We want to build a massage robot for physio practices and spas: a jointed arm with a warmed head, on a cabinet beside the couch. Therapists can't knead backs for eight hours, and this should. Plan on 200 a year. Couches are 690 mm wide and 640 high, and it works from one long side. It has to cover a back area of 500 x 300 mm, square to the skin everywhere and following each person's shape by itself. It strokes at up to 150 mm/s with a steady push of up to 80 N, and must never exceed 150 N. The head should feel warm, about 40 °C, and never pass 48 °C even if the control fails.

Practices will want other heads later, so give us an ISO 9409-1-50-4-M6 flange that carries 5 kg. One person rolls the machine between rooms through an 800 mm door, so keep it under 110 kg. It mustn't tip with the arm stretched out and 5 kg on it. It runs off a normal 230 V socket and gets wiped down daily. Client and therapist must each be able to stop it at once, and a power cut can't leave the head pressing on someone. The therapist's tablet, 250 mm wide and 12 thick in its cover, needs a place to park.

Build cost should stay under €13,000, parts and labour, or the practices won't get their money back. A dead joint should be a swap on site. We have an assembly hall with test benches, a small machine shop with lathes and mills, and printers. Outside we have regular suppliers for sheet metal, castings, forgings, mouldings, extrusions, coating and electronics.

# The design

**What a back asks of the arm**

I put the cabinet 10 mm from the couch and assume a back about 860 mm above the floor. The area then lies 367 to 667 mm in front of the shoulder axis. To stay square to the skin on flanks and shoulders, the head needs three turns besides its position, so the arm has six axes.

The upper arm is 400 mm and the forearm 340. The wrist adds 111, which gives 851 mm from the J2 axis to the J6 axis. The wrist also stands 121 to the side, so the head reaches hypot(851, 121) = 860 mm from the shoulder's centre. The far corner of the back is at hypot(470, 667) = 816 mm.

**Why the shoulder leans**

An upright foot would be simplest. On the same seat it would leave the shoulder 212 x sin 30° = 106 mm further from the couch. So J1 leans 30° toward the couch, and its seat stays well inside the frame.

This has two costs. The shoulder's barrel comes down on the cabinet's rim when J1 turns past about +40°, so the controller stops J1 at +35°, and the cabinet stands off the middle of the back. Gravity also loads J1: with the arm stretched sideways it bears half of J2's load.

The first cost uses up the gain. An upright foot needs no such stop, so its cabinet can stand at the middle of the back, with the far corner at hypot(250, 773) = 812 mm, also in reach.

**Torque, axis by axis**

With 5 kg at full stretch I estimate 105 N m at J2 and 50 N m at J3. Pressing unloads J2, because 80 N x 0.851 m = 68 N m pushes the arm up.

- **J1 and J2:** size 25 strain wave gear, 67 N m rated and 157 peak. The motor gives 1.25 x 100 = 125 N m before losses, so the gear sets the rating. J1 needs about 53 N m.
- **J3:** size 20, 38 N m rated and 82 peak.
- **J4 to J6:** size 17, 17 N m rated and 48 peak. Pressing puts 80 x 0.111 = 8.9 N m on J4. A drag of 40 N at the knobs adds 40 x 0.228 = 9.1. The 2 kg head takes 2.2 of that 18 N m off again, and the wrist's own weight more, so J4 stays under 17. J5 sees the drag alone, and J6 less.

Brakes sit on the motor side: 1.3 x 100 = 130 N m at J2, 70 at J3 and 30 at the wrist, all above the loads. The 100:1 ratio still leaves J2 120°/s, or 1.8 m/s at full stretch, far more than a stroke needs.

**Joints that swap whole**

Planetary gears are cheaper, but their backlash would show as a knock whenever the push reverses, and they leave little room for a bore. Strain wave gears leave the middle free. Each joint is a cartridge with motor, gear, brake, crossed roller bearing, two encoders and drive board. It is run in on the bench and screwed into its link. A failed joint is exchanged as a unit.

Three sizes serve six axes. Six tailored sizes would save a little weight and double the drawings, spares and set-ups, which the cost aim doesn't allow.

Housings and shields are turned from 6061. In the motor housing and end shield, the ball bearing's seat is cut in the same chucking as the bore or spigot where the two meet. Output hubs and flanges are 7075, since they carry the full torque through short threads. Rotor shafts are C45, hardened under the seal and ground. A seat 0.2 mm shorter than its bearing ring lets a plate or flange nip the ring without play.

**Links and seams**

The links are hollow, closed shapes. Milling from solid can't reach their insides, and die casting tools don't pay at 200 a year. They are sand cast in A356 round one core, with 4.5 mm walls, then milled at the seats. Both wrist housings come from one pattern, and the last is also tapped for a handle.

In the upper arm's tube, with the 0.8 mm groove taken off, J2's peak gives 157,000 / (π x 35² x 3.7) = about 11 MPa, where A356 yields at some 80 as cast. The groove's notch, fatigue and the tube's ends at the barrels are still to be calculated.

At each joint the neighbouring piece slides over the rim of the output flange and is held by radial M3 screws. At J2, sixteen of them share 157,000 / 56 = 2.8 kN, or 175 N each. A rubber band covers them, so the seam wipes clean. A dowel and a notch set the angle. Caps are moulded in PC-ABS; one machine takes six, in three sizes. Hose clamps, wrist hood, handle and head shell are laser sintered and need no tools.

**The head**

A six-axis force sensor sits between flange and head. Motor currents would need no sensor, but gear friction blurs them at light pushes. A depth camera beside the head reads the shape of the back.

The head has eleven knobs of 20 mm. An aluminium plate with matching domes carries force and heat into a silicone pad, which peels off for cleaning. A 20 W foil heater holds 41 °C, and its own thermal cut-out opens at 45 °C.

**Cabinet, stops and power**

The frame is welded from 30 mm square tube on a 12 mm floor plate, which puts about 28 kg at the bottom. Levelling castors carry it, and it works standing on their rubber feet.

The shell is 3 mm aluminium, rolled from one blank, about 11 kg. The same sheet in steel adds some 22 kg and breaks the mass limit. The top is vacuum formed ABS with a mound round the foot and a 260 x 18 mm slot for the tablet.

The cabinet's red button, the client's hand stop and the force limit each open a two-channel safety relay. It drops 48 V from the arm, and the brakes close by spring. In a power cut a 48 V x 3 Ah = 144 Wh battery lets the arm lift the head and park. After a stop, a key frees J4 to J6 only, so the head can be pushed aside and the arm can't fall.

**Cables**

Power and data run as two 3 mm pairs through the joints, inside a tube of 9.5 mm bore that turns with the joint's output. The tool's lead is 10 mm thick and doesn't fit, so it goes outside in a 32 mm hose that slides in two holders. With the hose on, J4 and J5 are held to ±170° and J6 to ±180°.

**Assembly and service**

Frame, shell and top come first. The finished arm is lowered through the top and bolted from below while the cabinet is empty. Two trays with the electrics then slide in through the 250 mm rear opening, and the door closes it. Drive boards are reached under the joint caps.

**Check against the brief**

- **Back area 500 x 300 mm:** met with a vertical head. With J1's stop, the common length is about 590 mm over the full 300 mm width.
- **Square to the skin everywhere:** missed at the far corner if the skin slopes away steeply. The wrist is 228 mm above the skin, so a lean of 20° moves it 78 mm further out, to hypot(470, 745) = 881 mm. Before release, the foot must stand upright, on a seat 100 mm nearer the couch, between the front posts. That puts the wrist at hypot(250, 751) = 792 mm, or at hypot(250, 787) = 826 mm with a lean of 30°. The steepest slope has to be measured on real backs, and the top's mound and the hose's path have to be worked out again. Following each person's shape is to be tested.
- **Push of 80 N, strokes of 150 mm/s:** met by the drives; how steady the push stays is to be tested.
- **Eight hours a day:** not shown. Joint heat, and gear and harness life, have to be worked out.
- **Never over 150 N:** to be tested. The relay trips at 120 N, and the overshoot is unknown. The approach must be slow enough that braking adds under 30 N.
- **5 kg on the flange:** met as a short load. At full stretch, 105 N m at J2 and 50 N m at J3 are under their peaks but over their ratings. Held there for long, it's missed: J2 and J3 must grow, unless the practices, still to be asked, accept a shorter reach.
- **Head temperature:** 41 °C held, cut-out at 45 °C; to be tested at the skin. Cut-outs commonly scatter by 5 K, which would pass 48 °C, so one within 2 K must be ordered. The knobs' 5.5 mm of silicone costs some 4 K and needs a heat-conducting grade.
- **Door of 800 mm:** met, about 575 mm wide with hose and hand stop cord.
- **Under 110 kg:** to be weighed. I estimate 105 kg: 18 for the arm, 2 for the head and 85 for the cabinet, by its pieces as drawn. That leaves little to spare.
- **Tipping with the arm out:** met by estimate. About 91 N m pulls over the front feet, and with only 75 of the cabinet's 85 kg counted, 75 kg x 9.81 x 0.23 m = 169 N m holds. Over the side feet it's about 72 against 75 x 9.81 x 0.185 = 136 N m. I expect it not to tip before a slope of about 9°, sideways; to be tested.
- **230 V socket:** met, 750 W and up to 4 A, under the inlet's 10 A.
- **Stops and power cut:** provided; to be tested.
- **Tablet and flange:** met, by the 260 x 18 mm slot and four M6 on a 50 mm circle.
- **Joint swap on site:** provided, but the links come apart for it and the harness contacts come out of their plugs, so the time is to be tested.
- **Daily wiping:** to be tested, above all on the bare sintered hose holders, which need sealing.
- **€13,000:** not costed; quotes and labour times are still to be added up. Sand castings, three joint sizes and one wrist pattern serve it.

Weak spots: hovering at full stretch with the head alone takes about 80 N m at J2, over its rating, so the controller must draw the arm in before it lets it wait. Travel is limited by software only, with no hard stops; these must be added. After a stop, lifting the head itself by hand takes about 80 N by estimate, which is a lot for a client lying under it. So the last wrist housing has a handle on its front, 220 mm from J4's axis, where 80 x 111 / 220 = 40 N lifts the head. Whether a client can reach and lift it lying down has to be tested, and so has the tool's lead, which winds round the barrel just below the handle. The model still has the leaning foot on its old seat.

design.py (build123d, millimetres) builds the pieces and their assembly, and ends with product, the parts list, where each made piece names the folder of its shop programs. Part 1 of 4:

FILE: design.py
"""Massage robot: a six-axis collaborative arm with a warmed head, on a cabinet."""

import math
from collections import defaultdict
from dataclasses import dataclass
from functools import cache

from build123d import *


# ---------------------------------------------------------------- Axes
TOP = 900  # the cabinet's rim above the floor
J2_Y, J2_Z = -140, 1027  # where J1 and J2 cross, on the cabinet's middle plane
TILT = 30  # J1 leans toward the couch
UPPER_ARM, FOREARM = 400, 340
LEAN = 36  # parked, the upper arm leans back and the forearm is level
ELBOW_STEP = 6  # from the J2 seam to the J3 seam
WRIST_STEP = 14  # from the J3 seam back to the J4 seam
TOOL_TURN = 45  # parked, the camera stands to the rear right

# ---------------------------------------------------------------- Fits and threads
SLIP, TIGHT, BOND = 0.03, 0.02, 0.04  # on the diameter: a pilot's play, a dowel's press fit, a glue gap
JOURNAL, CLOSE = 0.01, 0.02  # a ground journal over its bearing's bore (k5); the play of the pilots that centre gear, rotor and encoders
NIP, SQUEEZE = 0.2, 0.3  # a seat is shorter than the bearing ring that is clamped in it; rubber is larger than its bore
PILOT, PIN_PLAY = 0.08, 0.1  # play of a large pilot in a milled bore, and of a dowel in the piece that slides over it
EDGE = 0.5  # lead-in on turned and bored edges
BREAK, BRUSHED = 0.3, 0.5  # cut edges that a hand meets: the chamfer on sheet and plate, the radius on shell and bay
PITCH = {2: 0.4, 2.5: 0.45, 3: 0.5, 4: 0.7, 5: 0.8, 6: 1, 8: 1.25}
CLEAR = {2.5: 2.9, 3: 3.4, 4: 4.5, 5: 5.5, 6: 6.6, 8: 9}
CAP_HEAD = {2.5: (4.5, 2), 3: (5.5, 2.5), 4: (7, 3), 5: (8.5, 4), 6: (10, 5), 8: (13, 6)}  # ISO 4762: head, key
BUTTON_HEAD = {3: (5.7, 1.65, 2), 4: (7.6, 2.2, 2.5)}  # ISO 7380: head, height, key
SET_SCREW = {2: (2, 0.9), 2.5: (2.5, 1.3)}  # ISO 4026: length, key
CLINCH = {3: (4.2, 6.3, 1.5), 4: (5.4, 7.9, 2)}  # self-clinching nuts: hole, body, height
RIVET_NUT = (6, 9, 1, 8.7)  # M4, as set: hole, head, its height, depth behind the face

# ---------------------------------------------------------------- Joints
SEAM = 1  # running gap between two links
RIM, BAND, BAND_STRETCH = 9, 1, 1  # width of an output flange and of the band over its screws; the depth of the band's step; how much smaller its free bore is
SEAM_SCREW, SEAM_SINK, SEAM_HEAD = 10, 0.3, 6.72  # M3 countersunk, under the band
SEAM_DOWEL, DOWEL_SUNK, SEAM_NOTCH = (4, 12), 7.5, 7  # the radial dowel that clocks a link, its depth in the flange, and the depth of the link's notch
CLOCK = 4  # degrees by which a screw stands out of its pattern, so that a piece goes on one way only
CUP_LENGTH, CUP_STEP = 23, 1.5
SPLINE_DOWEL, SPLINE_SUNK = (3, 20), 5  # clocks the two housings through the circular spline
O_RING, O_RING_GAP = 2, 1.6  # lies round the circular spline between the rims of the two housings
V_RING = (18, 4.5)  # as fitted on the central tube; it shuts the rotor's bore against the grease
TUBE_STOCK = (12.5, 1.5)  # the drawn tube that the central tube is ground from
TUBE_BEARING = (12, 18, 4, 14.4)  # 6701: carries the central tube's rear end in the encoder hub
SHIELD_FLANGE, STUD = 4, 10
END_SHIM, GRIP_SHIM = 0.5, 0.15  # behind the rear bearing, picked for 0.02 to 0.05 of end play; between hub and cup
LEAD_SLEEVE = (4.5, 3.7, 10)  # guards the motor's wires in the end shield
BOARD, NOTCH = 1.6, (12, 6)  # a drive board's thickness; width and depth of its notch for the harness
READ_GAP, READ_HEAD = 0.5, (5, 5, 2.5)
MOTOR_RING, OUTPUT_RING, RING_FACE = (46, 34), 30, 2.5  # encoder rings
RING_HUB, RING_SCREW = (16, 3.5), 1.8  # the output ring's hub, and the height of its set screws
ENCODER_HUB, HUB_SLEEVE, HUB_SCREW, HUB_SHIM = 15, 20, 5.5, 0.5  # its length, its sleeve, the height of its set screws; the shim that sets the read gap
TUBE_SEAT = ENCODER_HUB - RING_FACE - 0.5 - TUBE_BEARING[2]  # where that bearing lies in the hub
DISC_FLOAT = 0.8  # a brake disc is free along its flat by this each way, so that both of its faces grip
MOTOR_TRACK, OUTPUT_TRACK = 20, 12.8  # radii at which they are read
POLES, SLOTS, AIR_GAP, RATIO = 20, 18, 0.6, 100
HARNESS, BRAKE_LEAD_TURN = 3, -25
PORT_HEIGHT, TUBE_PORT, KEY_PORT = 4, -12.5, (10.4, -10)  # sockets on a drive board: the inner one for the harness, and the one for the keys
KEY_PITCH, KEY_WIRE = 1, 0.8  # the keys' socket is a JST SH of three poles, for one AWG 28 wire each
PEG, PHASE = (3, 4.6), (1.55, 4.8)  # holes for a socket's peg behind its mouth, and for the motor's wires at their pitch
WALL, STOCK, PRINT = 4.5, 2, 25  # castings: wall, machining stock, core print
LIP, LIP_WIDTH, REBATE = 9, 8, 2.5  # a barrel's rear lip, and the step that centres the cap
CAP_WALL, CAP_DRAFT, CAP_FLOOR, CAP_WELL = 2, 1.5, 2.5, 5.2


class Joint:
    """The sizes of one joint cartridge. z runs from the seam into the barrel."""

    tube, ring_seat = 12, 15  # the central tube and the rotor shaft's rear end are alike in all sizes

    def __init__(self, **sizes):
        vars(self).update(sizes)
        self.spigot = self.barrel - 12
        self.bore, self.body, self.roller_width = self.roller
        self.plate_z = self.screw
        self.roller_z = self.plate_z + self.plate
        self.roller_end = self.roller_z + self.roller_width
        self.seat_z = self.roller_end + 3
        self.ring_end = self.seat_z + 10
        self.hub_z = self.roller_z + 3
        self.cup_z = self.roller_end + self.hub_collar
        self.spline_z = self.cup_z + CUP_LENGTH
        self.spline_end = self.spline_z + self.spline_width
        self.rim_z = self.spline_z + self.register
        self.flat_x = self.cam_seat / 2 - self.flat
        self.spline_floor = self.spline_end + self.spline_grip - self.spline_screw[1]
        self.seal_z = self.spline_end + 1
        self.front_z = self.seal_z + self.seal[1] + 1
        self.journal, self.race, self.ball_width, self.ball_seam = self.ball
        self.wall_end = self.front_z + self.ball_width
        self.stack_z = self.wall_end + 1 + self.winding
        self.stack_end = self.stack_z + self.stack
        self.shield_z = self.stack_end + self.winding + 1
        self.brake_z = self.shield_z + self.ball_width + 2
        self.motor_end = self.brake_z - SHIELD_FLANGE
        self.disc_z = self.brake_z + 0.5
        self.journal_end = self.disc_z - DISC_FLOAT
        self.brake_end = self.brake_z + self.brake[1]
        self.board_z = self.brake_z + self.standoff
        self.track_z = self.board_z - READ_HEAD[2] - READ_GAP
        self.encoder_z = self.track_z - ENCODER_HUB
        self.disc_end = self.encoder_z - HUB_SHIM
        self.shaft_end = self.encoder_z + TUBE_SEAT - 0.5
        self.mouth = self.stator + 1
        self.post_circle = self.stator + 7
        self.lead_radius = self.stator / 2 - 3.2
        self.pad_radius = self.board / 2 - 5
        self.side_port = self.board / 2 - 10.5
        self.cap_z = self.length - REBATE
        self.cap_circle = self.barrel - 10


LARGE = Joint(  # J1 and J2
    size=25, barrel=124, length=138, crown=153, corner=9, neck_z=72, reach=74,
    roller=(60, 90, 13), rollers=74.2, throat=83, plate=3, hub_collar=3, flange=112, circle=102, screw=4, screws=12, screw_length=25, seam_screws=16,
    hub_circle=48, hub_screw=(4, 20), dowel=(4, 12), boss=(40, 20, 5), cup_circle=30, cup_screw=(5, 16), hub_screws=8,
    pitch=63.5, spline=85, spline_width=10, register=4, spline_circle=75, spline_screw=(4, 35), spline_screws=12, spline_grip=7,
    cam_seat=22, flat=0.8, seal=(32, 4), ball=(25, 37, 7, 28.8), ball_name="6805",
    stator=70, stack=18, winding=5, gap=51, rotor=40, brake=(56, 15), brake_screw=16, standoff=30, board=88,
    gear_rating=67, rated=67, peak=157, speed=120, torque=1.25, holds=1.3, amps=8, shunt=2,
    grams=dict(spline=210, cup=84, cam=105, stack=161, coils=110, rotor=112, outer=173, inner=127, brake=165, disc=22))
MEDIUM = Joint(  # J3
    size=20, barrel=110, length=118, crown=141, corner=7,
    roller=(50, 80, 13), rollers=64.2, throat=73, plate=3, hub_collar=3, flange=100, circle=90, screw=4, screws=8, screw_length=25, seam_screws=12,
    hub_circle=40, hub_screw=(4, 20), dowel=(4, 12), boss=(32, 16, 4), cup_circle=24, cup_screw=(4, 12), hub_screws=8,
    pitch=50.8, spline=70, spline_width=7.5, register=3, spline_circle=62, spline_screw=(3, 30), spline_screws=12, spline_grip=5,
    cam_seat=16, flat=0.4, seal=(26, 4), ball=(20, 32, 7, 23.8), ball_name="6804",
    stator=60, stack=10, winding=4.5, gap=43, rotor=33, brake=(48, 15), brake_screw=16, standoff=30, board=78,
    gear_rating=40, rated=38, peak=82, speed=120, torque=0.5, holds=0.7, amps=5, shunt=4,
    grams=dict(spline=130, cup=56, cam=70, stack=68, coils=70, rotor=54, outer=157, inner=113, brake=120, disc=15))
SMALL = Joint(  # J4, J5 and J6
    size=17, barrel=84, length=102, crown=121, corner=6, neck_z=56, reach=55,
    roller=(40, 65, 10), rollers=51.8, throat=60.5, plate=2, hub_collar=2, flange=78, circle=72, screw=3, screws=8, screw_length=20, seam_screws=8,
    hub_circle=33, hub_screw=(3, 16), dowel=(3, 10), boss=(30, 15, 4), cup_circle=22, cup_screw=(4, 12), hub_screws=6,
    pitch=43.2, spline=60, spline_width=6.5, register=2.5, spline_circle=54, spline_screw=(3, 30), spline_screws=8, spline_grip=5,
    cam_seat=16, flat=0.4, seal=(23, 3), ball=(17, 26, 5, 19.9), ball_name="6803",
    stator=50, stack=8, winding=4, gap=35, rotor=26, brake=(39, 11), brake_screw=12, standoff=25, board=65,
    gear_rating=24, rated=17, peak=48, speed=180, torque=0.25, holds=0.3, amps=4, shunt=5,
    grams=dict(spline=75, cup=30, cam=40, stack=40, coils=43, rotor=33, outer=93, inner=67, brake=60, disc=9))

# ---------------------------------------------------------------- Links
# Upper arm: along it, its middle from the J2 seam, half its width, half its depth
UPPER_ROWS = [(10, 69, 58, 52), (57, 70, 55, 50), (104, 73, 48, 46), (151, 75, 43, 43), (198, 75, 40, 40), (245, 75, 38, 38), (292, 73, 37, 37), (339, 69, 41, 39), (386, 66, 46, 44)]
UPPER_LAND = (220, 75, 83, 54)  # seat of the hose clamp: along, middle, diameter, length
UPPER_SEAM, SEAM_GROOVE = (320, 70.5, 38.5, 37.5), (2, 0.8)  # a groove round the arm below the elbow: its row, half its width, its depth
# Forearm: the elbow fans about a point beside the J3 seam (angle, distance, radius), then runs straight (along, radius)
ELBOW_PIVOT = (62, 14)
ELBOW_ROWS = [(0, 62, 55), (15, 61.5, 54.5), (30, 60, 53), (45, 58, 50), (60, 55.5, 47), (75, 52.5, 44), (90, 50, 41)]
FORE_ROWS = [(262, 39), (245, 37), (225, 36), (200, 35), (170, 34), (135, 34), (100, 34), (70, 35.5), (40, 37.5), (8, 38)]
FORE_MIDDLE = ELBOW_PIVOT[1] + ELBOW_ROWS[-1][1] - WRIST_STEP
FORE_LAND = (172, FORE_MIDDLE, 72, 34)
BLEND = 6  # where an arm meets its barrel
FOOT, FOOT_BORE, FOOT_THICK, FOOT_CIRCLE = 140, 64, 16, 88
HOSE, SLEEVE, LEAD = 32, 20, 10  # the outside hose, its thinner end over the wrist, the tool lead
CUFF, CUFF_NOSE, CUFF_GRIP, CUFF_LENGTH = 40, 24, 8, 13  # the hose's end cuff: its two diameters, the depth of its socket, its length
LOOP_R = 30.5  # the bends of the tool lead's service loop, which lies behind the wrist
CLAMP_WALL, CLAMP_GAP, CLAMP_EAR, CLAMP_PILOT, CLAMP_SCREW = 3.5, 3, 10, 3.2, 22
CLAMP_RIM = (4, 1.5)  # the two rims of the wide clamp: width, height
UPPER_EYE, FORE_EYE, FORE_EYE_TURN = 72, 60, 12
HOOD, HOOD_FROM, HOOD_EYE, HOOD_TURN = 2.5, 62, 58, -128  # wall, lower edge, the eye's distance and side
EYE_Z, HOOD_LINES, LINE = (88, 102), (72, 117), (1.2, 0.7)  # the eye's ends; the lines round the hood; width and depth of a line in a printed cover
EYE_SLIT = 6.5  # the leads, which have their plugs on, are laid into the eye through it before they are wrapped
HANDLE_ARM, HANDLE_Z, HANDLE_STEM = 220, 72, 18  # the handle's distance from J4's axis, its height on the last barrel, its stem
HANDLE_GRIP, HANDLE_FOOT, HANDLE_PITCH = (20, 100), (42, 22, 7), 30  # its bar; its foot's height, width and thickness; the distance of its screws

# ---------------------------------------------------------------- Tool: z runs down from the J6 seam
TOOL_BODY, TOOL_RING, TOOL_FLOOR, TOOL_STEP, TOOL_FACE = 82, 80, 50, 58, 64
ISO_BOSS, ISO_CIRCLE, ISO_RECESS, ISO_PIN = 63, 50, 31.5, 6  # ISO 9409-1-50-4-M6
PIN_HEAD, PIN_SHANK = 9, (4, 8)  # the pin that clocks the tool
TOOL_BORE, PLUG_Z, PLUG_TURN, KEY_Z, KEY_TURNS = 14, 30, 83, 33, (150, 200)
CAMERA_PLATE, CAMERA, CAMERA_AT, CAMERA_SCREWS = 3, (42, 42, 23), 73, 20
ADAPTER, SENSOR_Z, SENSOR_PILOT, SENSOR_CIRCLE = 80, 80, 62, 71
SENSOR, SENSOR_END, SENSOR_BOSS, BOSS_CIRCLE = 86, 120, 54, 36
ADAPTER_BORE, HEAD_PLUG, PLUG_SUNK = 24, (5, 3, 5), 3  # the plugs of sensor and heater, which pass all bores of the tool
SENSOR_PORT, HEATER_PORT = (9.5, 0), (0, 4)
CARRIER, CARRIER_Z, CARRIER_END, CARRIER_CIRCLE = 68, 121, 138, 58
HEAD, HEAD_Z, HEAD_LINE, HEAD_END, HEAD_WALL = 98, 122, 134, 152, 2.5
LIMITER, WARM_PILOT = (7, 4.3), (48, 3)  # sleeves through the shell's floor; the warm plate's pilot in the carrier
WARM, WARM_LIP, WARM_END = 88, 4, 160  # the warm plate
PAD_WALL, PAD_FLOOR, PAD_LUG, KNOB, DOME, KNOBS, KNOB_CIRCLE = 2, 2, (1.5, 15), 20, 13, 10, 68

# ---------------------------------------------------------------- Cabinet
HALF, FRONT, REAR = 232, -274, 290  # the rim in plan
FLARE, SKIN, HEM = 2, 3, 86  # the shell widens downward; its sheet; its lower edge
NOSE, SWEEP = 45, 17  # half the flat middle of the front, and the angle by which the front sweeps back
SWEEP_R, FRONT_R, REAR_R = 330, 115, 70
OPENING = 125  # half the service opening
STOP_Y, STOP_DROP = -56, 151
SOCKET_DROP, HOLSTER_Y, HOLSTER_DROP = 230, 30, 190  # the client's hand stop hangs on the right side, under the release key
GRIP, HOLSTER, HOLSTER_REACH, HOLSTER_HOLES = (32, 85), (70, 30, 4), 28, 56
LIGHT_X, LIGHT_DROP, LIGHT = -24, 335, (24, 300)  # the strip's middle and size
DIFFUSER, LIGHT_BOARD, LIGHT_SCREWS, LIGHT_PORT = (36, 330, 8), (26, 360), 316, 173
LID, LID_Z = 4, TOP - 5  # the dark top's sheet and underside
MOUND_TOP, MOUND_R, MOUND_ANGLE = 18, 72, 35  # the mound round the foot: below the J1 seam, radius, half angle
SLOT, SLOT_Y, POWER_AT, HOSE_AT = (260, 18), 245, (-105, 175), (95, 165)
LID_POSTS = [(x, y) for x in (-185, 185) for y in (-150, 25, 200)]
FLOOR_Z, FLOOR, DECK_Z, DECK = 90, 12, 862, 8
TUBE, TUBE_WALL, POST_X, POST_Y = 30, 2, 175, (-195, 245)
TRAY_Z, TRAY, TRAY_SHEET, TRAY_LIP = (275, 550), (2 * OPENING - 10, 470), 2, 15  # both draw out through the opening
TRAY_STUD = (12, 7, 10)  # head, shoulder and thread of the screws that a tray's front slides under
SIDE_RAIL_Z = 400
SEAT, SEAT_THICK, WINDOW = (140, 150), 12, (-135, 50)  # the foot's seat under the deck
CASTORS = [(side * x, y) for side in (-1, 1) for x, y in ((185, -210), (205, 250))]  # set wide, against tipping
CASTOR_PLATE, CASTOR_HOLES, CASTOR_HEIGHT, CASTOR_TRAIL = (73, 4), 58, 82, 36  # levelling castors
WHEEL, CASTOR_FOOT, FOOT_OFFSET, THUMB_WHEEL = (50, 25), (38, 12), 8, (44, 8, -28)
BRACKET_Y, BRACKET, BRACKET_X = (-90, 120), (40, 20), 205
BAY, BAY_DROP, BAY_SHEET, BAY_R, BAY_RETURN = (330, 150, 75), 725, 2, 8, 36  # the low step at the back
DOOR, DOOR_DROP, DOOR_SHEET, DOOR_SCREW_X = (304, 638), 323, 1.5, 141
FAN, FAN_HOLES, FAN_AT = (80, 25), 71.5, [(-55, 170), (55, 170)]
INLET_X, INLET_DEPTH = -70, 32


# ---------------------------------------------------------------- Sketches and holes that many pieces use
LOW, HIGH = (Align.CENTER, Align.CENTER, Align.MIN), (Align.CENTER, Align.CENTER, Align.MAX)


def sin(angle):
    return math.sin(math.radians(angle))


def cos(angle):
    return math.cos(math.radians(angle))


def tan(angle):
    return math.tan(math.radians(angle))


def on_circle(diameter, angles):
    return [(diameter / 2 * cos(angle), diameter / 2 * sin(angle)) for angle in angles]


def circle_of(diameter, count, start=0):
    return on_circle(diameter, [start + 360 * k / count for k in range(count)])


def corners(width, depth, x=0, y=0):
    return [(x + i * width / 2, y + k * depth / 2) for i, k in ((-1, -1), (1, -1), (1, 1), (-1, 1))]


def frame(origin, z_dir=(0, 0, 1), x_dir=(1, 0, 0)):
    return Location(Plane(origin, x_dir=x_dir, z_dir=z_dir))


def radial(radius, angle, z):
    """A place on a round wall, with its z pointing outward."""
    return frame((radius * cos(angle), radius * sin(angle), z), (cos(angle), sin(angle), 0), (0, 0, 1))


def profile(z, outside, inside, edge=EDGE):
    """Half section (r, z) of a round piece that starts at z. Each step is (diameter, where it ends). Outer corners are broken."""
    sides = []
    for steps in (outside, inside):
        starts = [z] + [end for _, end in steps]
        sides.append([p for (d, end), start in zip(steps, starts) for p in ((d / 2, start), (d / 2, end))])
    sharp, points = [Vector(p) for p in sides[0] + sides[1][::-1]], []
    for k, here in enumerate(sharp):
        back, on = sharp[k - 1] - here, sharp[(k + 1) % len(sharp)] - here
        size = min(edge, round(0.3 * min(back.length, on.length), 1))
        broken = size >= 0.15 and on.cross(back).Z > 0 and here.X > 0
        points += [here + back.normalized() * size, here + on.normalized() * size] if broken else [here]
    return [(round(p.X, 3), round(p.Y, 3)) for p in points]


def section(points, plane=Plane.XZ):
    with BuildSketch(plane) as sketch:
        with BuildLine():
            Polyline(*points, close=True)
        make_face()
    return sketch.sketch


def turned(points, *holes):
    with BuildPart() as piece:
        revolve(section(points), axis=Axis.Z)
        drill(*holes)
    return piece.part


def plate(outline, thickness, *holes):
    with BuildPart() as piece:
        extrude(outline, thickness, dir=(0, 0, 1))
        drill(*holes)
    return piece.part


def rims(piece):
    """The outline of a flat piece on both its faces."""
    faces = piece.faces().sort_by(Axis.Z)
    return faces[0].outer_wire().edges() + faces[-1].outer_wire().edges()


def brush(piece, sheet):
    """Rounds the cut edges of a bent or rolled sheet, as brushing its blank leaves them."""
    cut = piece.faces().filter_by(lambda face: 2 * face.area / face.outer_wire().length < 1.01 * sheet)
    edges = [edge for face in cut for edge in face.edges()]
    fillet([edge for edge in edges if edges.count(edge) == 1], BRUSHED)


def ring(outside, inside, z, end, edge=0):
    return turned(profile(z, [(outside, end)], [(inside, end)], edge))


@dataclass
class Holes:
    """Like holes along z. A negative depth runs toward -z. kind: drill, ream, blind ream, tap, blind tap or counterbore. fine: a thread's pitch, if not coarse."""

    spots: list
    d: float
    z: float
    depth: float
    kind: str = "drill"
    fine: float = 0

    @property
    def pitch(self):
        return self.fine or PITCH[self.d] if "tap" in self.kind else 0


def clear(spots, size, z, depth):
    return Holes(spots, CLEAR[size], z, depth)


def clinch_holes(spots, size, z, depth):
    return Holes(spots, CLINCH[size][0], z, depth)


def drill(*groups, at=Location()):
    """Cuts the holes out of the piece that is being built; a blind thread or reamed hole has its drill's run-out."""
    for group in groups:
        with Locations(*[at * Pos(x, y, group.z) for x, y in group.spots]):
            align = LOW if group.depth > 0 else HIGH
            Cylinder(group.d / 2, abs(group.depth), align=align, mode=Mode.SUBTRACT)
            if group.kind == "blind tap":
                Cylinder((group.d - group.pitch) / 2, abs(group.depth) + 2 * group.pitch, align=align, mode=Mode.SUBTRACT)
            if group.kind == "blind ream":
                Cylinder(round(group.d - 0.2, 1) / 2, abs(group.depth) + 1, align=align, mode=Mode.SUBTRACT)


def threads(*groups, at=Location()):
    """The tapped holes among the groups, as product lists them."""
    return [{"male": False, "d": g.d, "pitch": g.pitch, "from": list((at * Pos(x, y, g.z)).position), "to": list((at * Pos(x, y, g.z + g.depth)).position)}
            for g in groups if "tap" in g.kind for x, y in g.spots]


# Where the six cartridges lie: z into the barrel, x toward the opening into the link
CROSS = Vector(0, J2_Y, J2_Z)
J1_UP = Vector(0, -sin(TILT), cos(TILT))
ARM_WAY = Vector(0, sin(LEAN), cos(LEAN))
J1_AT = frame(CROSS - J1_UP * LARGE.neck_z, J1_UP, (-1, 0, 0))
J2_AT = frame(CROSS + Vector(-LARGE.reach, 0, 0), (-1, 0, 0), ARM_WAY)
ELBOW_BARREL = frame((UPPER_ARM, 0, ELBOW_STEP), x_dir=(-1, 0, 0))
J3_AT = J2_AT * ELBOW_BARREL
J4_AT = frame(J3_AT.position + Vector(WRIST_STEP, -FOREARM, 0), (1, 0, 0), (0, 1, 0))
J5_AT = frame(J4_AT.position + Vector(-SMALL.reach, -SMALL.neck_z, 0), (0, 1, 0))
J6_AT = frame(J5_AT.position + Vector(0, -SMALL.reach, -SMALL.neck_z), x_dir=(0, 1, 0))
TOOL_AT = frame(J6_AT.position, (0, 0, -1), (cos(TOOL_TURN), sin(TOOL_TURN), 0))
SEAT_AT = J1_AT * Pos(0, 0, -FOOT)
ELBOW_NECK = frame((FOREARM, 0, -WRIST_STEP), (0, 0, -1))


# ---------------------------------------------------------------- Cast links
def neck_at(j):
    """Where the neck of a T housing meets the next cartridge."""
    return frame((j.reach, 0, j.neck_z), (1, 0, 0), (0, 0, 1))


def barrel_core(j):
    """The room in a barrel as cast, with its prints: a ring for the cartridge's screws, and a lip for the cap's."""
    mouth, throat, room, lip = j.flange / 2 - STOCK, j.body / 2 + 0.5 - STOCK, j.barrel / 2 - WALL, j.barrel / 2 - LIP_WIDTH - STOCK
    return turned([(0, -PRINT), (mouth - 1, -PRINT), (mouth, -STOCK), (mouth, j.seat_z - STOCK - 3), (mouth - 2, j.seat_z - STOCK - 0.5), (throat, j.seat_z - STOCK),
                   (throat, j.ring_end), (room - 2, j.ring_end + 0.5), (room, j.ring_end + 3), (room, j.length - LIP - 5), (room - 1.5, j.length - LIP - 2), (lip, j.length - LIP),
                   (lip, j.length + STOCK), (lip - 1, j.length + PRINT), (0, j.length + PRINT)])


def barrel_ring(j):
    """The front of a barrel, which no other core may cut."""
    return ring(j.barrel + 1, 0, -PRINT, j.ring_end + 3)


def barrel_cuts(j):
    """What the mill takes from a barrel, as (outside, inside, from z, to z)."""
    return [(j.flange, 0, 0, j.seat_z), (j.body + 1, 0, j.seat_z, j.ring_end + 1), (j.barrel - 2 * LIP_WIDTH, 0, j.length, j.length - LIP - 1),
            (j.barrel + 2, j.barrel - 2 * CAP_WALL - 0.4, j.length, j.cap_z)]


def barrel_holes(j):
    return [Holes(case_spots(j), j.screw, j.seat_z, 11, "tap"), Holes(circle_of(j.cap_circle, 3, 60), 2.5, j.length, -6.5, "blind tap")]


def neck_cuts(j):
    return [(j.spigot, 0, -SEAM, -SEAM - RIM), (j.barrel + 2, j.barrel - 2 * BAND, -SEAM, -SEAM - RIM)]


def seam_spots(j, depth=0):
    """The radial screws under a band, at a depth below their heads."""
    return [radial(j.barrel / 2 - BAND - SEAM_SINK - depth, (k + 0.5) * 360 / j.seam_screws, -SEAM - RIM / 2) for k in range(j.seam_screws)]


def notch_span(j):
    """From and to what radius the notch for the flange's dowel is cut, and its width."""
    return j.spigot / 2 - 3, j.barrel / 2 + 2, SEAM_DOWEL[0] + PIN_PLAY / 2


def drill_seam(j, at=Location()):
    """The holes for the screws under a band, and the notch that clocks the link so that they meet their threads."""
    inner, outer, width = notch_span(j)
    with Locations(*[at * spot for spot in seam_spots(j, -1)]):
        CounterSinkHole(CLEAR[3] / 2, SEAM_HEAD / 2 + 1, depth=8, counter_sink_angle=90)
    with Locations(at * Pos((inner + outer) / 2, 0, -SEAM)):
        Box(outer - inner, width, SEAM_NOTCH, align=HIGH, mode=Mode.SUBTRACT)


def machine(cuts, at=Location()):
    for outside, inside, z, end in cuts:
        add(at * ring(outside, inside, min(z, end), max(z, end)), mode=Mode.SUBTRACT)
    (bore, _, z, end) = cuts[0]
    with Locations(at * frame((0, 0, z), (0, 0, end - z))):
        Cone(bore / 2 + EDGE, bore / 2, EDGE, align=LOW, mode=Mode.SUBTRACT)


def meeting(link, j, at=Location()):
    """The curves in which a neck or an arm runs into a barrel."""
    def on_barrel(edge):
        points = [(at.inverse() * Pos(edge @ t)).position for t in (0.2, 0.5, 0.8)]
        return all(abs(math.hypot(p.X, p.Y) - j.barrel / 2) < 0.01 for p in points)
    return link.edges().filter_by(GeomType.BSPLINE).filter_by(on_barrel)


@cache
def tee_skin(j):
    r = j.barrel / 2
    with BuildPart() as skin:
        Cylinder(r, j.length, align=LOW, rotation=(0, 0, 180))
        add(neck_at(j) * turned([(0, -SEAM), (r + 0.6, -SEAM), (r - 4, -j.reach), (0, -j.reach)]))
        fillet(meeting(skin, j), j.reach - SEAM - RIM - r - 0.5)
    return skin.part


@cache
def tee_core(j):
    r = j.spigot / 2 - 3
    with BuildPart() as core:
        add(neck_at(j) * turned([(0, PRINT), (r - 1, PRINT), (r, STOCK), (r, -SEAM - RIM - 2), (r - 0.5, -j.reach), (0, -j.reach)]))
        add(barrel_ring(j), mode=Mode.SUBTRACT)
        add(barrel_core(j))
    return core.part


def tee_housing(j):
    with BuildPart() as housing:
        add(tee_skin(j))
        add(tee_core(j), mode=Mode.SUBTRACT)
        machine(barrel_cuts(j))
        machine(neck_cuts(j), neck_at(j))
        drill(*barrel_holes(j))
        drill_seam(j, neck_at(j))
    return housing.part


def make_shoulder():
    return tee_housing(LARGE)


def make_wrist_housing():
    return tee_housing(SMALL)


def make_last_wrist_housing():
    """The same casting, tapped for the handle."""
    with BuildPart() as housing:
        add(tee_housing(SMALL))
        drill(HANDLE_THREADS, at=HANDLE_AT)
    return housing.part


def land(along, middle, diameter, length):
    """A round seat for a hose clamp."""
    r, half = diameter / 2, length / 2
    return frame((along, 0, middle), (1, 0, 0), (0, 0, 1)) * turned([(0, -half - 8), (r - 6, -half - 8), (r, -half), (r, half), (r - 6, half + 8), (0, half + 8)])


def upper_tube(wall=0):
    with BuildPart() as tube:
        for along, middle, width, depth in UPPER_ROWS:
            with BuildSketch(Plane((along, 0, middle), x_dir=(0, 0, 1), z_dir=(1, 0, 0))):
                Ellipse(width - wall, depth - wall)
        loft()
    return tube.part


def upper_seam():
    """The V groove round the upper arm, as what it takes away."""
    (along, middle, width, depth), (half, deep) = UPPER_SEAM, SEAM_GROOVE
    with BuildPart() as groove:
        with Locations((along, 0, middle)):
            Box(2 * half, 3 * depth, 3 * width)
        for shift, rise in ((-half, deep), (0, -deep), (half, deep)):
            with BuildSketch(Plane((along + shift, 0, middle), x_dir=(0, 0, 1), z_dir=(1, 0, 0))):
                Ellipse(width + rise, depth + rise)
        loft(ruled=True, mode=Mode.SUBTRACT)
    return groove.part


@cache
def upper_arm_skin():
    with BuildPart() as skin:
        add(upper_tube())
        Cylinder(LARGE.barrel / 2, LARGE.length, align=LOW, rotation=(0, 0, 180))
        with Locations(ELBOW_BARREL):
            Cylinder(MEDIUM.barrel / 2, MEDIUM.length, align=LOW, rotation=(0, 0, 180))
        fillet(meeting(skin, LARGE) + meeting(skin, MEDIUM, ELBOW_BARREL), BLEND)
        add(land(*UPPER_LAND))
        add(upper_seam(), mode=Mode.SUBTRACT)
    return skin.part


@cache
def upper_arm_core():
    with BuildPart() as core:
        add(upper_tube(WALL))
        for j, at in ((LARGE, Location()), (MEDIUM, ELBOW_BARREL)):
            add(at * barrel_ring(j), mode=Mode.SUBTRACT)
            add(at * barrel_core(j))
    return core.part


def make_upper_arm():
    with BuildPart() as arm:
        add(upper_arm_skin())
        add(upper_arm_core(), mode=Mode.SUBTRACT)
        for j, at in ((LARGE, Location()), (MEDIUM, ELBOW_BARREL)):
            machine(barrel_cuts(j), at)
            drill(*barrel_holes(j), at=at)
    return arm.part


def fore_tube(wall=0):
    pivot = Vector(FOREARM - ELBOW_PIVOT[0], 0, ELBOW_PIVOT[1] - WRIST_STEP)
    with BuildPart() as tube:
        for angle, distance, r in ELBOW_ROWS:
            outward = Vector(cos(angle), 0, sin(angle))
            with BuildSketch(Plane(pivot + outward * distance, x_dir=outward, z_dir=(-sin(angle), 0, cos(angle)))):
                Circle(r - wall)
        for along, r in FORE_ROWS:
            with BuildSketch(Plane((along, 0, FORE_MIDDLE), x_dir=(0, 0, 1), z_dir=(-1, 0, 0))):
                Circle(r - wall)
        loft()
    return tube.part


@cache
def forearm_skin():
    with BuildPart() as skin:
        add(fore_tube())
        Cylinder(SMALL.barrel / 2, SMALL.length, align=LOW, rotation=(0, 0, 180))
        fillet(meeting(skin, SMALL), BLEND)
        add(ELBOW_NECK * ring(MEDIUM.barrel, 0, -ELBOW_PIVOT[1], -SEAM))
        add(land(*FORE_LAND))
    return skin.part


@cache
def forearm_core():
    r = MEDIUM.spigot / 2 - 3
    with BuildPart() as core:
        add(fore_tube(WALL))
        add(barrel_ring(SMALL), mode=Mode.SUBTRACT)
        add(barrel_core(SMALL))
        add(ELBOW_NECK * turned([(0, PRINT), (r - 1, PRINT), (r, STOCK), (r, -SEAM - RIM), (r + 2, 1.5 - ELBOW_PIVOT[1]), (MEDIUM.barrel / 2 - WALL, -ELBOW_PIVOT[1]), (0, -ELBOW_PIVOT[1])]))
    return core.part


def make_forearm():
    with BuildPart() as arm:
        add(forearm_skin())
        add(forearm_core(), mode=Mode.SUBTRACT)
        machine(barrel_cuts(SMALL))
        machine(neck_cuts(MEDIUM), ELBOW_NECK)
        drill(*barrel_holes(SMALL))
        drill_seam(MEDIUM, ELBOW_NECK)
    return arm.part


def foot_profile():
    j = LARGE
    return profile(-FOOT, [(j.barrel, -SEAM - RIM), (j.barrel - 2 * BAND, -SEAM)], [(FOOT_BORE, FOOT_THICK - FOOT), (j.spigot - 4, -SEAM - RIM), (j.spigot, -SEAM)])


FOOT_BOLTS, FOOT_DOWELS = circle_of(FOOT_CIRCLE, 6), circle_of(FOOT_CIRCLE, 2, 90)
FOOT_HOLES = [Holes(FOOT_BOLTS, 8, -FOOT, FOOT_THICK, "tap"), Holes(FOOT_DOWELS, 6 - TIGHT, -FOOT, FOOT_THICK, "ream")]


def make_foot():
    with BuildPart() as foot:
        revolve(section(foot_profile()), axis=Axis.Z)
        drill(*FOOT_HOLES)
        drill_seam(LARGE)
    return foot.part


# ---------------------------------------------------------------- Caps, bands and hose clamps
def cap_body(j, wall=0):
    """A cap's outside, or with a wall its inside."""
    r, height = j.barrel / 2 - wall, j.crown - j.cap_z - wall
    with BuildPart() as body:
        with Locations((0, 0, j.cap_z)):
            Cone(r, r - height * tan(CAP_DRAFT), height, align=LOW)
        fillet(body.edges().filter_by(GeomType.CIRCLE).sort_by(Axis.Z)[-1], j.corner - wall)
    return body.part


def cap_room(j):
    height = j.crown - j.length
    with BuildPart() as room:
        add(cap_body(j, CAP_WALL))
        with Locations(*[(x, y, j.length) for x, y in circle_of(j.cap_circle, 3, 60)]):
            Cone(CAP_WELL / 2 + 1.2, CAP_WELL / 2 + 1.2 + height * tan(CAP_DRAFT), height, align=LOW, mode=Mode.SUBTRACT)
    return room.part


def cap_skin(j):
    height = j.crown - j.length - CAP_FLOOR
    with BuildPart() as skin:
        add(cap_body(j))
        with Locations(*[(x, y, j.length + CAP_FLOOR) for x, y in circle_of(j.cap_circle, 3, 60)]):
            Cone(CAP_WELL / 2, CAP_WELL / 2 + height * tan(1), height, align=LOW, mode=Mode.SUBTRACT)
            Cylinder(CLEAR[2.5] / 2, CAP_FLOOR, align=HIGH, mode=Mode.SUBTRACT)
    return skin.part


def cap(j):
    with BuildPart() as cover:
        add(cap_skin(j))
        add(cap_room(j), mode=Mode.SUBTRACT)
    return cover.part


def seam_band(j):
    return ring(j.barrel, j.barrel - 2 * BAND - BAND_STRETCH, -SEAM - RIM, -SEAM)


def clamp_spots(diameter, length):
    return sorted(set(corners(diameter + 2 * CLAMP_WALL + CLAMP_EAR, length - 20 if length > 40 else 0)))


def clamp_half(diameter, length, eye=0):
    """Half a hose clamp: the link lies along y, the slit on z = 0. The screws form their threads in the half with the eye."""
    r, ear = diameter / 2 + CLAMP_WALL, CLAMP_GAP / 2
    with BuildPart() as half:
        Cylinder(r, length - 4, rotation=(90, 0, 0))
        if length > 40:
            waist = length / 2 - 2 - CLAMP_RIM[0]
            add(Rot(90, 0, 0) * ring(2 * r + 2, 2 * (r - CLAMP_RIM[1]), -waist, waist), mode=Mode.SUBTRACT)
        with Locations(*[(x, y, ear) for x, y in clamp_spots(diameter, length)]):
            Box(CLAMP_EAR + 4, 12, CLAMP_EAR, align=LOW)
        if eye:
            Box(16, length - 10, eye, align=LOW)
            with Locations((0, 0, eye)):
                Cylinder(HOSE / 2 + 4.5, length - 4, rotation=(90, 0, 0))
                Cylinder(HOSE / 2 + 1, length, rotation=(90, 0, 0), mode=Mode.SUBTRACT)
                Cylinder(HOSE / 2 + 5, length - 20, rotation=(90, 0, 0), arc_size=180, align=(Align.CENTER, Align.MIN, Align.CENTER), mode=Mode.SUBTRACT)
        Cylinder(diameter / 2, length, rotation=(90, 0, 0), mode=Mode.SUBTRACT)
        split(bisect_by=Plane.XY.offset(ear))
        drill(Holes(clamp_spots(diameter, length), CLAMP_PILOT if eye else CLEAR[4], ear, CLAMP_EAR))
    return half.part


def make_upper_hose_holder():
    return clamp_half(*UPPER_LAND[2:], UPPER_EYE)


def make_upper_hose_strap():
    return clamp_half(*UPPER_LAND[2:])


def make_fore_hose_holder():
    return clamp_half(*FORE_LAND[2:], FORE_EYE)


def make_fore_hose_strap():
    return clamp_half(*FORE_LAND[2:])


def make_hose_cuff():
    """Glued on the hose's end. It is wider than the fore holder's eye, so the hose slides forward freely and can't draw back out of it"""
    return turned([(HOSE / 2, 0), (CUFF / 2, 0), (CUFF / 2, CUFF_GRIP), (CUFF_NOSE / 2, CUFF_LENGTH), (SLEEVE / 2, CUFF_LENGTH), (SLEEVE / 2, CUFF_GRIP), (HOSE / 2, CUFF_GRIP)])


def cut_line(diameter, z):
    add(ring(diameter + 1, diameter - 2 * LINE[1], z, z + LINE[0]), mode=Mode.SUBTRACT)


EYE_AT = Rot(0, 0, HOOD_TURN) * Pos(HOOD_EYE, 0, EYE_Z[0])


def make_wrist_hood():
    """Lies on the last cap and reaches down the front of its barrel. The tool lead is tied fast in its eye."""
    j, r, eye = SMALL, SMALL.barrel / 2 + 0.8, EYE_Z[1] - EYE_Z[0]
    with BuildPart() as hood:
        with Locations((0, 0, HOOD_FROM)):
            Cylinder(r + HOOD, j.crown + HOOD - HOOD_FROM, align=LOW)
        fillet(hood.edges().filter_by(GeomType.CIRCLE).sort_by(Axis.Z)[-1], 2)
        for z in HOOD_LINES:
            cut_line(2 * (r + HOOD), z)
        with Locations(EYE_AT):
            Cylinder(LEAD / 2 + 4, eye, align=LOW)
            Box(HOOD_EYE - r, LEAD, eye, align=(Align.MAX, Align.CENTER, Align.MIN))
            Cylinder(LEAD / 2 + 0.3, eye, align=LOW, mode=Mode.SUBTRACT)
            Box(LEAD, EYE_SLIT, eye, align=(Align.MIN, Align.CENTER, Align.MIN), mode=Mode.SUBTRACT)
        Cylinder(r, j.crown, align=LOW, mode=Mode.SUBTRACT)
        with Locations((-2, 0, 0)):
            Box(j.barrel, 2 * j.barrel, j.length + 2, align=(Align.MIN, Align.CENTER, Align.MIN), mode=Mode.SUBTRACT)
        drill(Holes(circle_of(j.cap_circle, 3, 60), 6, j.crown, HOOD))
        with Locations((-r, 0, HOOD_FROM - 1)):  # open below, so that cap and hood lift off past the handle's foot
            Box(12, HANDLE_FOOT[1] + 1, HANDLE_Z + HANDLE_FOOT[0] / 2 + 2 - HOOD_FROM, align=LOW, mode=Mode.SUBTRACT)
    return hood.part


# On the front of the last barrel: x up, z outward
HANDLE_AT, HANDLE_SPOTS = radial(SMALL.barrel / 2, 180, HANDLE_Z), [(side * HANDLE_PITCH / 2, 0) for side in (-1, 1)]
HANDLE_THREADS = Holes(HANDLE_SPOTS, 4, 0, -6, "tap")


def make_handle():
    """Lifts the head by hand after a stop. It stands above the tool lead's way round the barrel."""
    (d, length), (height, width, thick), r = HANDLE_GRIP, HANDLE_FOOT, SMALL.barrel / 2
    reach = HANDLE_ARM - SMALL.neck_z - SMALL.reach - r
    with BuildPart() as handle:
        with BuildSketch(Plane.XY.offset(-2)):
            RectangleRounded(height, width, 5)
        extrude(amount=thick + 2)
        fillet(handle.faces().sort_by(Axis.Z)[-1].edges(), 1.5)
        Cylinder(HANDLE_STEM / 2, reach, align=LOW)
        with Locations((0, 0, reach)):
            Cylinder(d / 2, length, rotation=(90, 0, 0))
        ends = handle.edges().filter_by(GeomType.CIRCLE).sort_by(Axis.Y)
        fillet([ends[0], ends[-1]], 4)
        with Locations((0, 0, -r)):
            Cylinder(r, 2 * height, rotation=(0, 90, 0), mode=Mode.SUBTRACT)
        drill(clear(HANDLE_SPOTS, 4, thick, -thick - 2))
    return handle.part


# ---------------------------------------------------------------- Joint cartridges: made pieces
def case_spots(j):
    """The two beside the link's opening stand closer together, so that a cartridge goes in with its board's notch on that side."""
    first, *others, last = [(k + 0.5) * 360 / j.screws for k in range(j.screws)]
    return on_circle(j.circle, [first - CLOCK, *others, last + CLOCK])


def spline_spots(j):
    return circle_of(j.spline_circle, j.spline_screws)


def spline_dowel_spot(j):
    return circle_of(j.spline_circle, 1, 180 / j.spline_screws)


def hub_spots(j):
    return circle_of(j.hub_circle, j.hub_screws)


def dowel_spot(j):
    return circle_of(j.hub_circle, 1, 180 / j.hub_screws)


def cup_spots(j):
    return circle_of(j.cup_circle, j.hub_screws, 180 / j.hub_screws)


def post_spots(j):
    """One stands out of the square, which clocks end shield and board."""
    return on_circle(j.post_circle, [45, 135, 225, 315 + CLOCK])


def brake_spots(j):
    return circle_of(j.brake[0] - 6, 3)


def gear_housing(j):
    """Holds the crossed roller bearing in front and centres the circular spline behind."""
    shape = profile(j.roller_z + NIP, [(j.flange - PILOT, j.seat_z), (j.body, j.rim_z)],
                    [(j.body, j.roller_end), (j.throat, j.spline_floor), (round(j.pitch) + 3, j.spline_z), (j.spline, j.rim_z)])
    floor = j.spline_floor - j.spline_z
    return (shape, clear(case_spots(j), j.screw, j.roller_z + NIP, j.seat_z - j.roller_z - NIP), clear(spline_spots(j), j.spline_screw[0], j.spline_z, floor),
            Holes(spline_dowel_spot(j), SPLINE_DOWEL[0] + PIN_PLAY, j.spline_z, floor))


def pressing_plate(j):
    with BuildSketch() as outline:
        Circle(j.flange / 2 - 0.2)
        Circle(j.throat / 2, mode=Mode.SUBTRACT)
        with Locations(*case_spots(j)):
            Circle(CLEAR[j.screw] / 2, mode=Mode.SUBTRACT)
    return outline.sketch


def output_hub(j):
    """Carries the bearing's inner ring, the cup and the central tube."""
    shape = profile(j.hub_z, [(j.bore, j.roller_end), (j.bore + 7, j.cup_z - GRIP_SHIM), (j.boss[1] - CLOSE, j.cup_z + 3)],
                    [(j.tube - 2, j.hub_z + 2), (j.tube, j.cup_z + 3)])
    through = j.cup_z - GRIP_SHIM - j.hub_z
    return (shape, Holes(hub_spots(j), j.hub_screw[0], j.hub_z, through, "tap"), Holes(cup_spots(j), j.cup_screw[0], j.hub_z, through, "tap"),
            Holes(dowel_spot(j), j.dowel[0] - TIGHT, j.hub_z, through, "ream"))


FLANGE_FLOOR, SEAM_THREAD = -2, Holes([(0, 0)], 3, 0, -6.5, "blind tap")
RIM_HOLE = Holes([(0, 0)], SEAM_DOWEL[0] - TIGHT, 0, -DOWEL_SUNK, "blind ream")


def output_flange(j):
    """Presses the inner ring against the hub; the next link slides over its rim."""
    end = j.hub_z - NIP
    shape = profile(-SEAM - RIM, [(j.spigot - PILOT, -SEAM), (j.bore + 7, j.roller_z), (j.bore - SLIP, end)],
                    [(j.spigot - 24, FLANGE_FLOOR - 3), (j.hub_circle + CAP_HEAD[j.hub_screw[0]][0] + 1.5, FLANGE_FLOOR), (j.tube - 2, end)])
    return shape, clear(hub_spots(j), j.hub_screw[0], end, FLANGE_FLOOR - end), Holes(dowel_spot(j), j.dowel[0] + SLIP, end, FLANGE_FLOOR - end, "ream")


def rim_spots(j):
    return seam_spots(j, (j.barrel - j.spigot) / 2 - BAND - SEAM_SINK)


def rim_dowel_at(j):
    return radial(j.spigot / 2, 0, -SEAM - RIM / 2)


def drilled_flange(j):
    shape, *holes = output_flange(j)
    with BuildPart() as flange:
        revolve(section(shape), axis=Axis.Z)
        drill(*holes)
        for at in rim_spots(j):
            drill(SEAM_THREAD, at=at)
        drill(RIM_HOLE, at=rim_dowel_at(j))
    return flange.part


def motor_housing(j):
    shape = profile(j.rim_z + O_RING_GAP, [(j.body, j.wall_end), (j.stator + 14, j.motor_end)],
                    [(j.spline, j.spline_end), (round(j.pitch) + 2, j.seal_z), (j.seal[0], j.front_z - 1), (round(j.ball_seam) + 1, j.front_z),
                     (j.race, j.wall_end), (j.stator - 3, j.stack_z), (j.stator + BOND, j.shield_z - 1), (j.mouth, j.motor_end)])
    size = j.spline_screw[0]
    return (shape, Holes(spline_spots(j), size, j.spline_end, j.spline_grip + 2 * PITCH[size], "blind tap"),
            Holes(spline_dowel_spot(j), SPLINE_DOWEL[0] - TIGHT, j.spline_end, SPLINE_SUNK, "blind ream"), Holes(post_spots(j), 3, j.motor_end, SHIELD_FLANGE - STUD - 1, "blind tap"))


def end_shield(j):
    shape = profile(j.shield_z, [(j.mouth - CLOSE, j.motor_end), (j.stator + 14, j.brake_z)], [(j.race, j.shield_z + j.ball_width + END_SHIM), (round(j.ball_seam) + 2, j.brake_z)])
    through = j.shield_z - j.brake_z
    return shape, clear(post_spots(j), 3, j.brake_z, -SHIELD_FLANGE), Holes(brake_spots(j), 2.5, j.brake_z, through, "tap"), Holes([(0, j.lead_radius)], LEAD_SLEEVE[0], j.brake_z, through)


def shaft_seats(j):
    """What is ground on a rotor shaft, as (diameter, from z, to z): for the wave generator, the seal and front bearing, the rear bearing, the brake's disc, the encoder hub."""
    seat, journal = j.cam_seat - CLOSE, j.journal + JOURNAL
    return [(seat, j.spline_z, j.spline_end), (journal, j.spline_end, j.wall_end), (journal, j.shield_z, j.journal_end), (seat, j.journal_end, j.disc_end), (j.ring_seat - CLOSE, j.disc_end, j.shaft_end)]


def shaft_profile(j, stock=0):
    """The rotor is glued on between the bearings."""
    collar, seats = j.journal + 2.5, [(d + 2 * stock, end) for d, _, end in shaft_seats(j)]
    middle = [(collar, j.stack_z - 4), (j.rotor + 3, j.stack_z - 2), (j.rotor - BOND, j.stack_end + 2), (collar, j.shield_z)]
    return profile(j.spline_z, [*seats[:2], *middle, *seats[2:]], [(j.tube + 1, j.shaft_end)])


def rotor_shaft(j):
    """A flat on their seats drives the wave generator and the brake."""
    with BuildPart() as shaft:
        revolve(section(shaft_profile(j)), axis=Axis.Z)
        for d, z, end in shaft_seats(j)[::3]:
            with Locations((j.flat_x - SLIP, 0, z)):
                Box(d, d, end - z, align=(Align.MIN, Align.CENTER, Align.MIN), mode=Mode.SUBTRACT)
    return shaft.part


def central_tube(j):
    """Ground outside, for its seat in the output hub, its bearing and its encoder ring."""
    return ring(j.tube - CLOSE, TUBE_STOCK[0] - 2 * TUBE_STOCK[1], j.hub_z + 2, j.track_z + RING_HUB[1])


SET_TURNS = (0, 270)
HUB_THREAD, HUB_SCREWS_AT = Holes([(0, 0)], 2.5, 0, (Joint.ring_seat - HUB_SLEEVE) / 2 - 0.3, "tap"), [radial(HUB_SLEEVE / 2, turn, HUB_SCREW) for turn in SET_TURNS]
RING_THREAD, RING_SCREWS_AT = Holes([(0, 0)], 2, 0, (Joint.tube - RING_HUB[0]) / 2 - 0.3, "tap"), [radial(RING_HUB[0] / 2, turn, RING_SCREW) for turn in SET_TURNS]


def encoder_hub_profile():
    face, race = ENCODER_HUB - RING_FACE, TUBE_BEARING[1]
    return profile(0, [(HUB_SLEEVE, TUBE_SEAT - 0.5), (race + 6, face - 2), (sum(MOTOR_RING) / 2, face), (MOTOR_RING[1] - BOND, ENCODER_HUB)],
                   [(Joint.ring_seat, TUBE_SEAT), (race + CLOSE, face - 0.5), (OUTPUT_RING + 1, ENCODER_HUB)], 0.3)


def make_encoder_hub():
    """Carries the motor's encoder ring and the central tube's bearing, and keeps the brake disc on. Two set screws free it, and with it the brake."""
    with BuildPart() as hub:
        revolve(section(encoder_hub_profile()), axis=Axis.Z)
        for at in HUB_SCREWS_AT:
            drill(HUB_THREAD, at=at)
    return hub.part


def drive_board(j):
    with BuildSketch() as outline:
        Circle(j.board / 2)
        with Locations((j.board / 2, 0)):
            RectangleRounded(2 * NOTCH[1], NOTCH[0], 2, mode=Mode.SUBTRACT)
        Circle(RING_HUB[0] / 2 + 0.5, mode=Mode.SUBTRACT)
        pegs, phases = [(mouth - PEG[1], 0) for mouth in (TUBE_PORT, j.side_port)], [(k * PHASE[1], j.pad_radius) for k in (-1, 0, 1)]
        for spots, d in ((post_spots(j), 3.2), (pegs, PEG[0]), (phases, PHASE[0])):
            with Locations(*spots):
                Circle(d / 2, mode=Mode.SUBTRACT)
    return outline.sketch


# ---------------------------------------------------------------- Joint cartridges: bought pieces
def circular_spline(j):
    return turned(profile(j.spline_z, [(j.spline - CLOSE, j.spline_end)], [(j.pitch + 0.2, j.spline_end)]), clear(spline_spots(j), j.spline_screw[0], j.spline_z, j.spline_width),
                  Holes(spline_dowel_spot(j), SPLINE_DOWEL[0] + PIN_PLAY, j.spline_z, j.spline_width))


def o_ring(j):
    with BuildPart() as seal:
        Torus((j.spline + O_RING) / 2, O_RING / 2)
    return seal.part


def flexspline(j):
    r, bottom, (boss, bore, thick) = j.pitch / 2 - 0.2, j.cup_z + CUP_STEP, j.boss
    return turned([(bore / 2, j.cup_z), (boss / 2, j.cup_z), (boss / 2, bottom), (r - 2, bottom), (r - 0.3, bottom + 2), (r - 0.3, j.spline_z - 1), (r, j.spline_z), (r, j.spline_end),
                   (r - 0.9, j.spline_end), (r - 0.9, bottom + 2.3), (r - 2.3, bottom + 0.6), (boss / 2, bottom + 0.6), (boss / 2, j.cup_z + thick), (bore / 2, j.cup_z + thick)],
                  clear(cup_spots(j), j.cup_screw[0], j.cup_z, thick))


def bore_with_flat(j, z, end):
    with BuildPart() as bore:
        add(ring(j.cam_seat, 0, z, end))
        split(bisect_by=Plane.YZ.offset(j.flat_x), keep=Keep.BOTTOM)
    return bore.part


def grip_shim(j):
    return turned(profile(j.cup_z - GRIP_SHIM, [(j.boss[0], j.cup_z)], [(j.boss[1] + 0.2, j.cup_z)]), clear(cup_spots(j), j.cup_screw[0], j.cup_z, -GRIP_SHIM))


def wave_generator(j):
    """The cam with its thin ball bearing; the ellipse of a few tenths is drawn round"""
    r, ball = j.pitch / 2 - 1.3, round(0.07 * j.pitch, 1)
    track = r - 1 - ball / 2
    with BuildPart() as cam:
        revolve(section(profile(j.spline_z, [(2 * r, j.spline_end)], [(0, j.spline_end)], 0.2)), axis=Axis.Z)
        add(bore_with_flat(j, j.spline_z, j.spline_end), mode=Mode.SUBTRACT)
        for z in (j.spline_z, j.spline_end - 2):
            add(ring(2 * track + ball, 2 * track - ball, z, z + 2), mode=Mode.SUBTRACT)
    return cam.part


def roller_ring(j, inner):
    p, middle, half = j.rollers / 2, j.roller_z + j.roller_width / 2, round(0.26 * j.roller_width, 1)
    seat, way = (j.bore / 2, 1) if inner else (j.body / 2, -1)
    lip, tip = p - way * 0.25, p + half + (not inner) * 0.3
    return turned([(seat + way * 0.6, j.roller_z), (lip, j.roller_z), (lip, middle - half), (tip, middle), (lip, middle + half), (lip, j.roller_end),
                   (seat + way * 0.6, j.roller_end), (seat, j.roller_end - 0.6), (seat, j.roller_z + 0.6)])

def ball_ring(ball, inner):
    """The balls are drawn as a ridge on the outer ring"""
    journal, race, width, seam = ball
    seat, way, lip = (journal / 2, 1, seam / 2) if inner else (race / 2, -1, seam / 2 + 0.05)
    middle = width / 2
    return turned([(seat + way * 0.3, 0), (lip, 0), (lip, middle - 0.6), (lip - 0.5, middle), (lip, middle + 0.6), (lip, width), (seat + way * 0.3, width), (seat, width - 0.3), (seat, 0.3)])


def shaft_seal(j):
    r, outside, z, end = (j.journal - SQUEEZE) / 2, (j.seal[0] + SQUEEZE) / 2, j.seal_z, j.front_z - 1
    return turned([(r, z), (r + 0.8, z), (r + 1.3, end - 1), (outside - 1, end - 1), (outside - 1, z), (outside, z), (outside, end - 0.3), (outside - 0.3, end), (r + 0.6, end), (r, z + 0.8)])


def make_v_ring():
    """Its lip presses on the front face of the rotor, at z = 0."""
    r, (outside, length) = Joint.tube / 2 - SQUEEZE, V_RING
    lip = outside / 2
    return turned([(r, -length), (lip - 0.4, -length), (lip - 0.4, -2.4), (r + 1.2, -2), (lip, -0.4), (lip - 0.3, SQUEEZE / 3), (r, -1.8)])


def make_hub_shim():
    return ring(HUB_SLEEVE - 1, Joint.ring_seat + 0.1, 0, HUB_SHIM)


def bearing_shim(j):
    return ring(j.race - 0.4, j.race - 3.4, 0, END_SHIM)


def stator_stack(j):
    with BuildPart() as stack:
        revolve(section(profile(j.stack_z, [(j.stator, j.stack_end)], [(j.gap, j.stack_end)], 0.3)), axis=Axis.Z)
        with Locations((0, 0, j.stack_z)), PolarLocations(j.gap / 2, SLOTS):
            Box(2.4, 1.2, j.stack, align=LOW, mode=Mode.SUBTRACT)
    return stack.part


def stator_windings(j):
    """One of the two winding heads."""
    with BuildPart() as coils:
        revolve(section(profile(0, [(j.stator - 4, j.winding)], [(j.gap + 2.6, j.winding)], 1)), axis=Axis.Z)
        with Locations((0, 0, j.winding)), PolarLocations((j.stator + j.gap) / 4, SLOTS, 180 / SLOTS):
            Box(j.stator - j.gap, 1, 1.5 * j.winding, mode=Mode.SUBTRACT)
    return coils.part


def motor_rotor(j):
    r = j.gap / 2 - AIR_GAP
    with BuildPart() as rotor:
        revolve(section(profile(j.stack_z - 2, [(2 * r, j.stack_end + 2)], [(j.rotor, j.stack_end + 2)], 0.3)), axis=Axis.Z)
        with Locations((0, 0, j.stack_z - 2)), PolarLocations(r, POLES):
            Box(4, 0.5, j.stack + 4, align=LOW, mode=Mode.SUBTRACT)
    return rotor.part


def brake_body(j):
    """End plate, sprung armature and coil; the disc turns in the slot between the first two."""
    (d, thick), z, bore = j.brake, j.brake_z, j.cam_seat / 2 + 2.5
    shape = [(bore, z), (d / 2, z), (d / 2, z + thick), (bore, z + thick), (bore, z + 3.7), (d / 2 - 5.5, z + 3.7), (d / 2 - 5.5, z + 1.5), (bore, z + 1.5)]
    return turned(shape, clear(brake_spots(j), 2.5, z, thick), Holes(brake_spots(j), 4.8, z + thick, -3))


def brake_disc(j):
    z, hub, end = j.brake_z, j.cam_seat + 4, j.disc_end - DISC_FLOAT
    with BuildPart() as disc:
        revolve(section(profile(j.disc_z, [(hub, z + 1.6), (j.brake[0] - 12, z + 3.6), (hub, end)], [(0, end)], 0.2)), axis=Axis.Z)
        add(bore_with_flat(j, z, end), mode=Mode.SUBTRACT)
    return disc.part


def make_motor_encoder_ring():
    return ring(*MOTOR_RING, -RING_FACE, 0, 0.3)


def make_output_encoder_ring():
    with BuildPart() as track:
        revolve(section(profile(-RING_FACE, [(OUTPUT_RING, 0), RING_HUB], [(Joint.tube, RING_HUB[1])], 0.2)), axis=Axis.Z)
        for at in RING_SCREWS_AT:
            drill(RING_THREAD, at=at)
    return track.part


def cable_bush(j):
    return turned(profile(FLANGE_FLOOR - 1, [(j.tube + 2, FLANGE_FLOOR), (j.tube - 2 + SQUEEZE, j.hub_z + 2)], [(j.tube - 3.4, j.hub_z + 2)], 0.2))


def make_lead_sleeve():
    outside, inside, length = LEAD_SLEEVE
    return ring(outside + SQUEEZE / 2, inside, 0, length)


def make_encoder_read_head():
    with BuildPart() as head:
        Box(*READ_HEAD, align=HIGH)
    return head.part


def standoff(j):
    with BuildPart() as post:
        with BuildSketch():
            RegularPolygon(2.75, 6, major_radius=False, rotation=30)
        extrude(amount=j.standoff)
        Cylinder(1.5, STUD, align=HIGH)
        drill(Holes([(0, 0)], 3, j.standoff, -7))
    return post.part


# ---------------------------------------------------------------- Screws and pins
def headed(d, length, head, top, key):
    """A screw from its head's half section, with a hexagon socket below the top."""
    with BuildPart() as bolt:
        revolve(section([(0, -length), (0.4 * d, -length), (d / 2, 0.1 * d - length), *head, (0, top)]), axis=Axis.Z)
        with BuildSketch(Plane.XY.offset(top)):
            RegularPolygon(key / 2, 6, major_radius=False)
        extrude(amount=-0.35 * d, mode=Mode.SUBTRACT)
    return bolt.part


@cache
def make_cap_screw(d, length):  # ISO 4762
    r, key = CAP_HEAD[d][0] / 2, CAP_HEAD[d][1]
    return headed(d, length, [(d / 2, 0), (r, 0), (r, 0.9 * d), (r - 0.1 * d, d)], d, key)


@cache
def make_button_screw(d, length):  # ISO 7380
    head, top, key = BUTTON_HEAD[d]
    return headed(d, length, [(d / 2, 0), (head / 2, 0), (head / 2, 0.15 * top), (0.45 * head, 0.4 * top), (0.6 * key, top)], top, key)


def make_countersunk_screw(length):  # ISO 10642, M3
    return headed(3, length, [(1.5, 1.5 - SEAM_HEAD / 2), (SEAM_HEAD / 2, 0)], 0, 2)


def make_set_screw(d):  # ISO 4026
    length, key = SET_SCREW[d]
    return headed(d, length, [(d / 2, 0)], 0, key)


def make_tray_stud():
    (head, shoulder, length), neck = TRAY_STUD, TRAY_SHEET + 0.2
    return headed(4, length, [(2, 0), (shoulder / 2, 0), (shoulder / 2, neck), (head / 2 - 0.5, neck), (head / 2, neck + 0.5), (head / 2, neck + 3)], neck + 3, 3)


def hex_nut(d, flats, height):
    with BuildPart() as nut:
        with BuildSketch():
            RegularPolygon(flats / 2, 6, major_radius=False)
            Circle(d / 2, mode=Mode.SUBTRACT)
        extrude(amount=height)
    return nut.part


def make_clinch_nut(d):
    hole, body, height = CLINCH[d]
    return turned(profile(-0.9, [(hole, 0), (body, height)], [(d, height)], 0))


def make_rivet_nut():  # the collar that folds out behind the wall is left off
    hole, head, height, depth = RIVET_NUT
    return turned(profile(-depth, [(hole, 0), (head, height)], [(4, 4.5 - depth), (4.7, height)], 0))


def make_dowel(d, length):  # ISO 2338
    return turned(profile(0, [(d, length)], [(0, length)], 0.3))
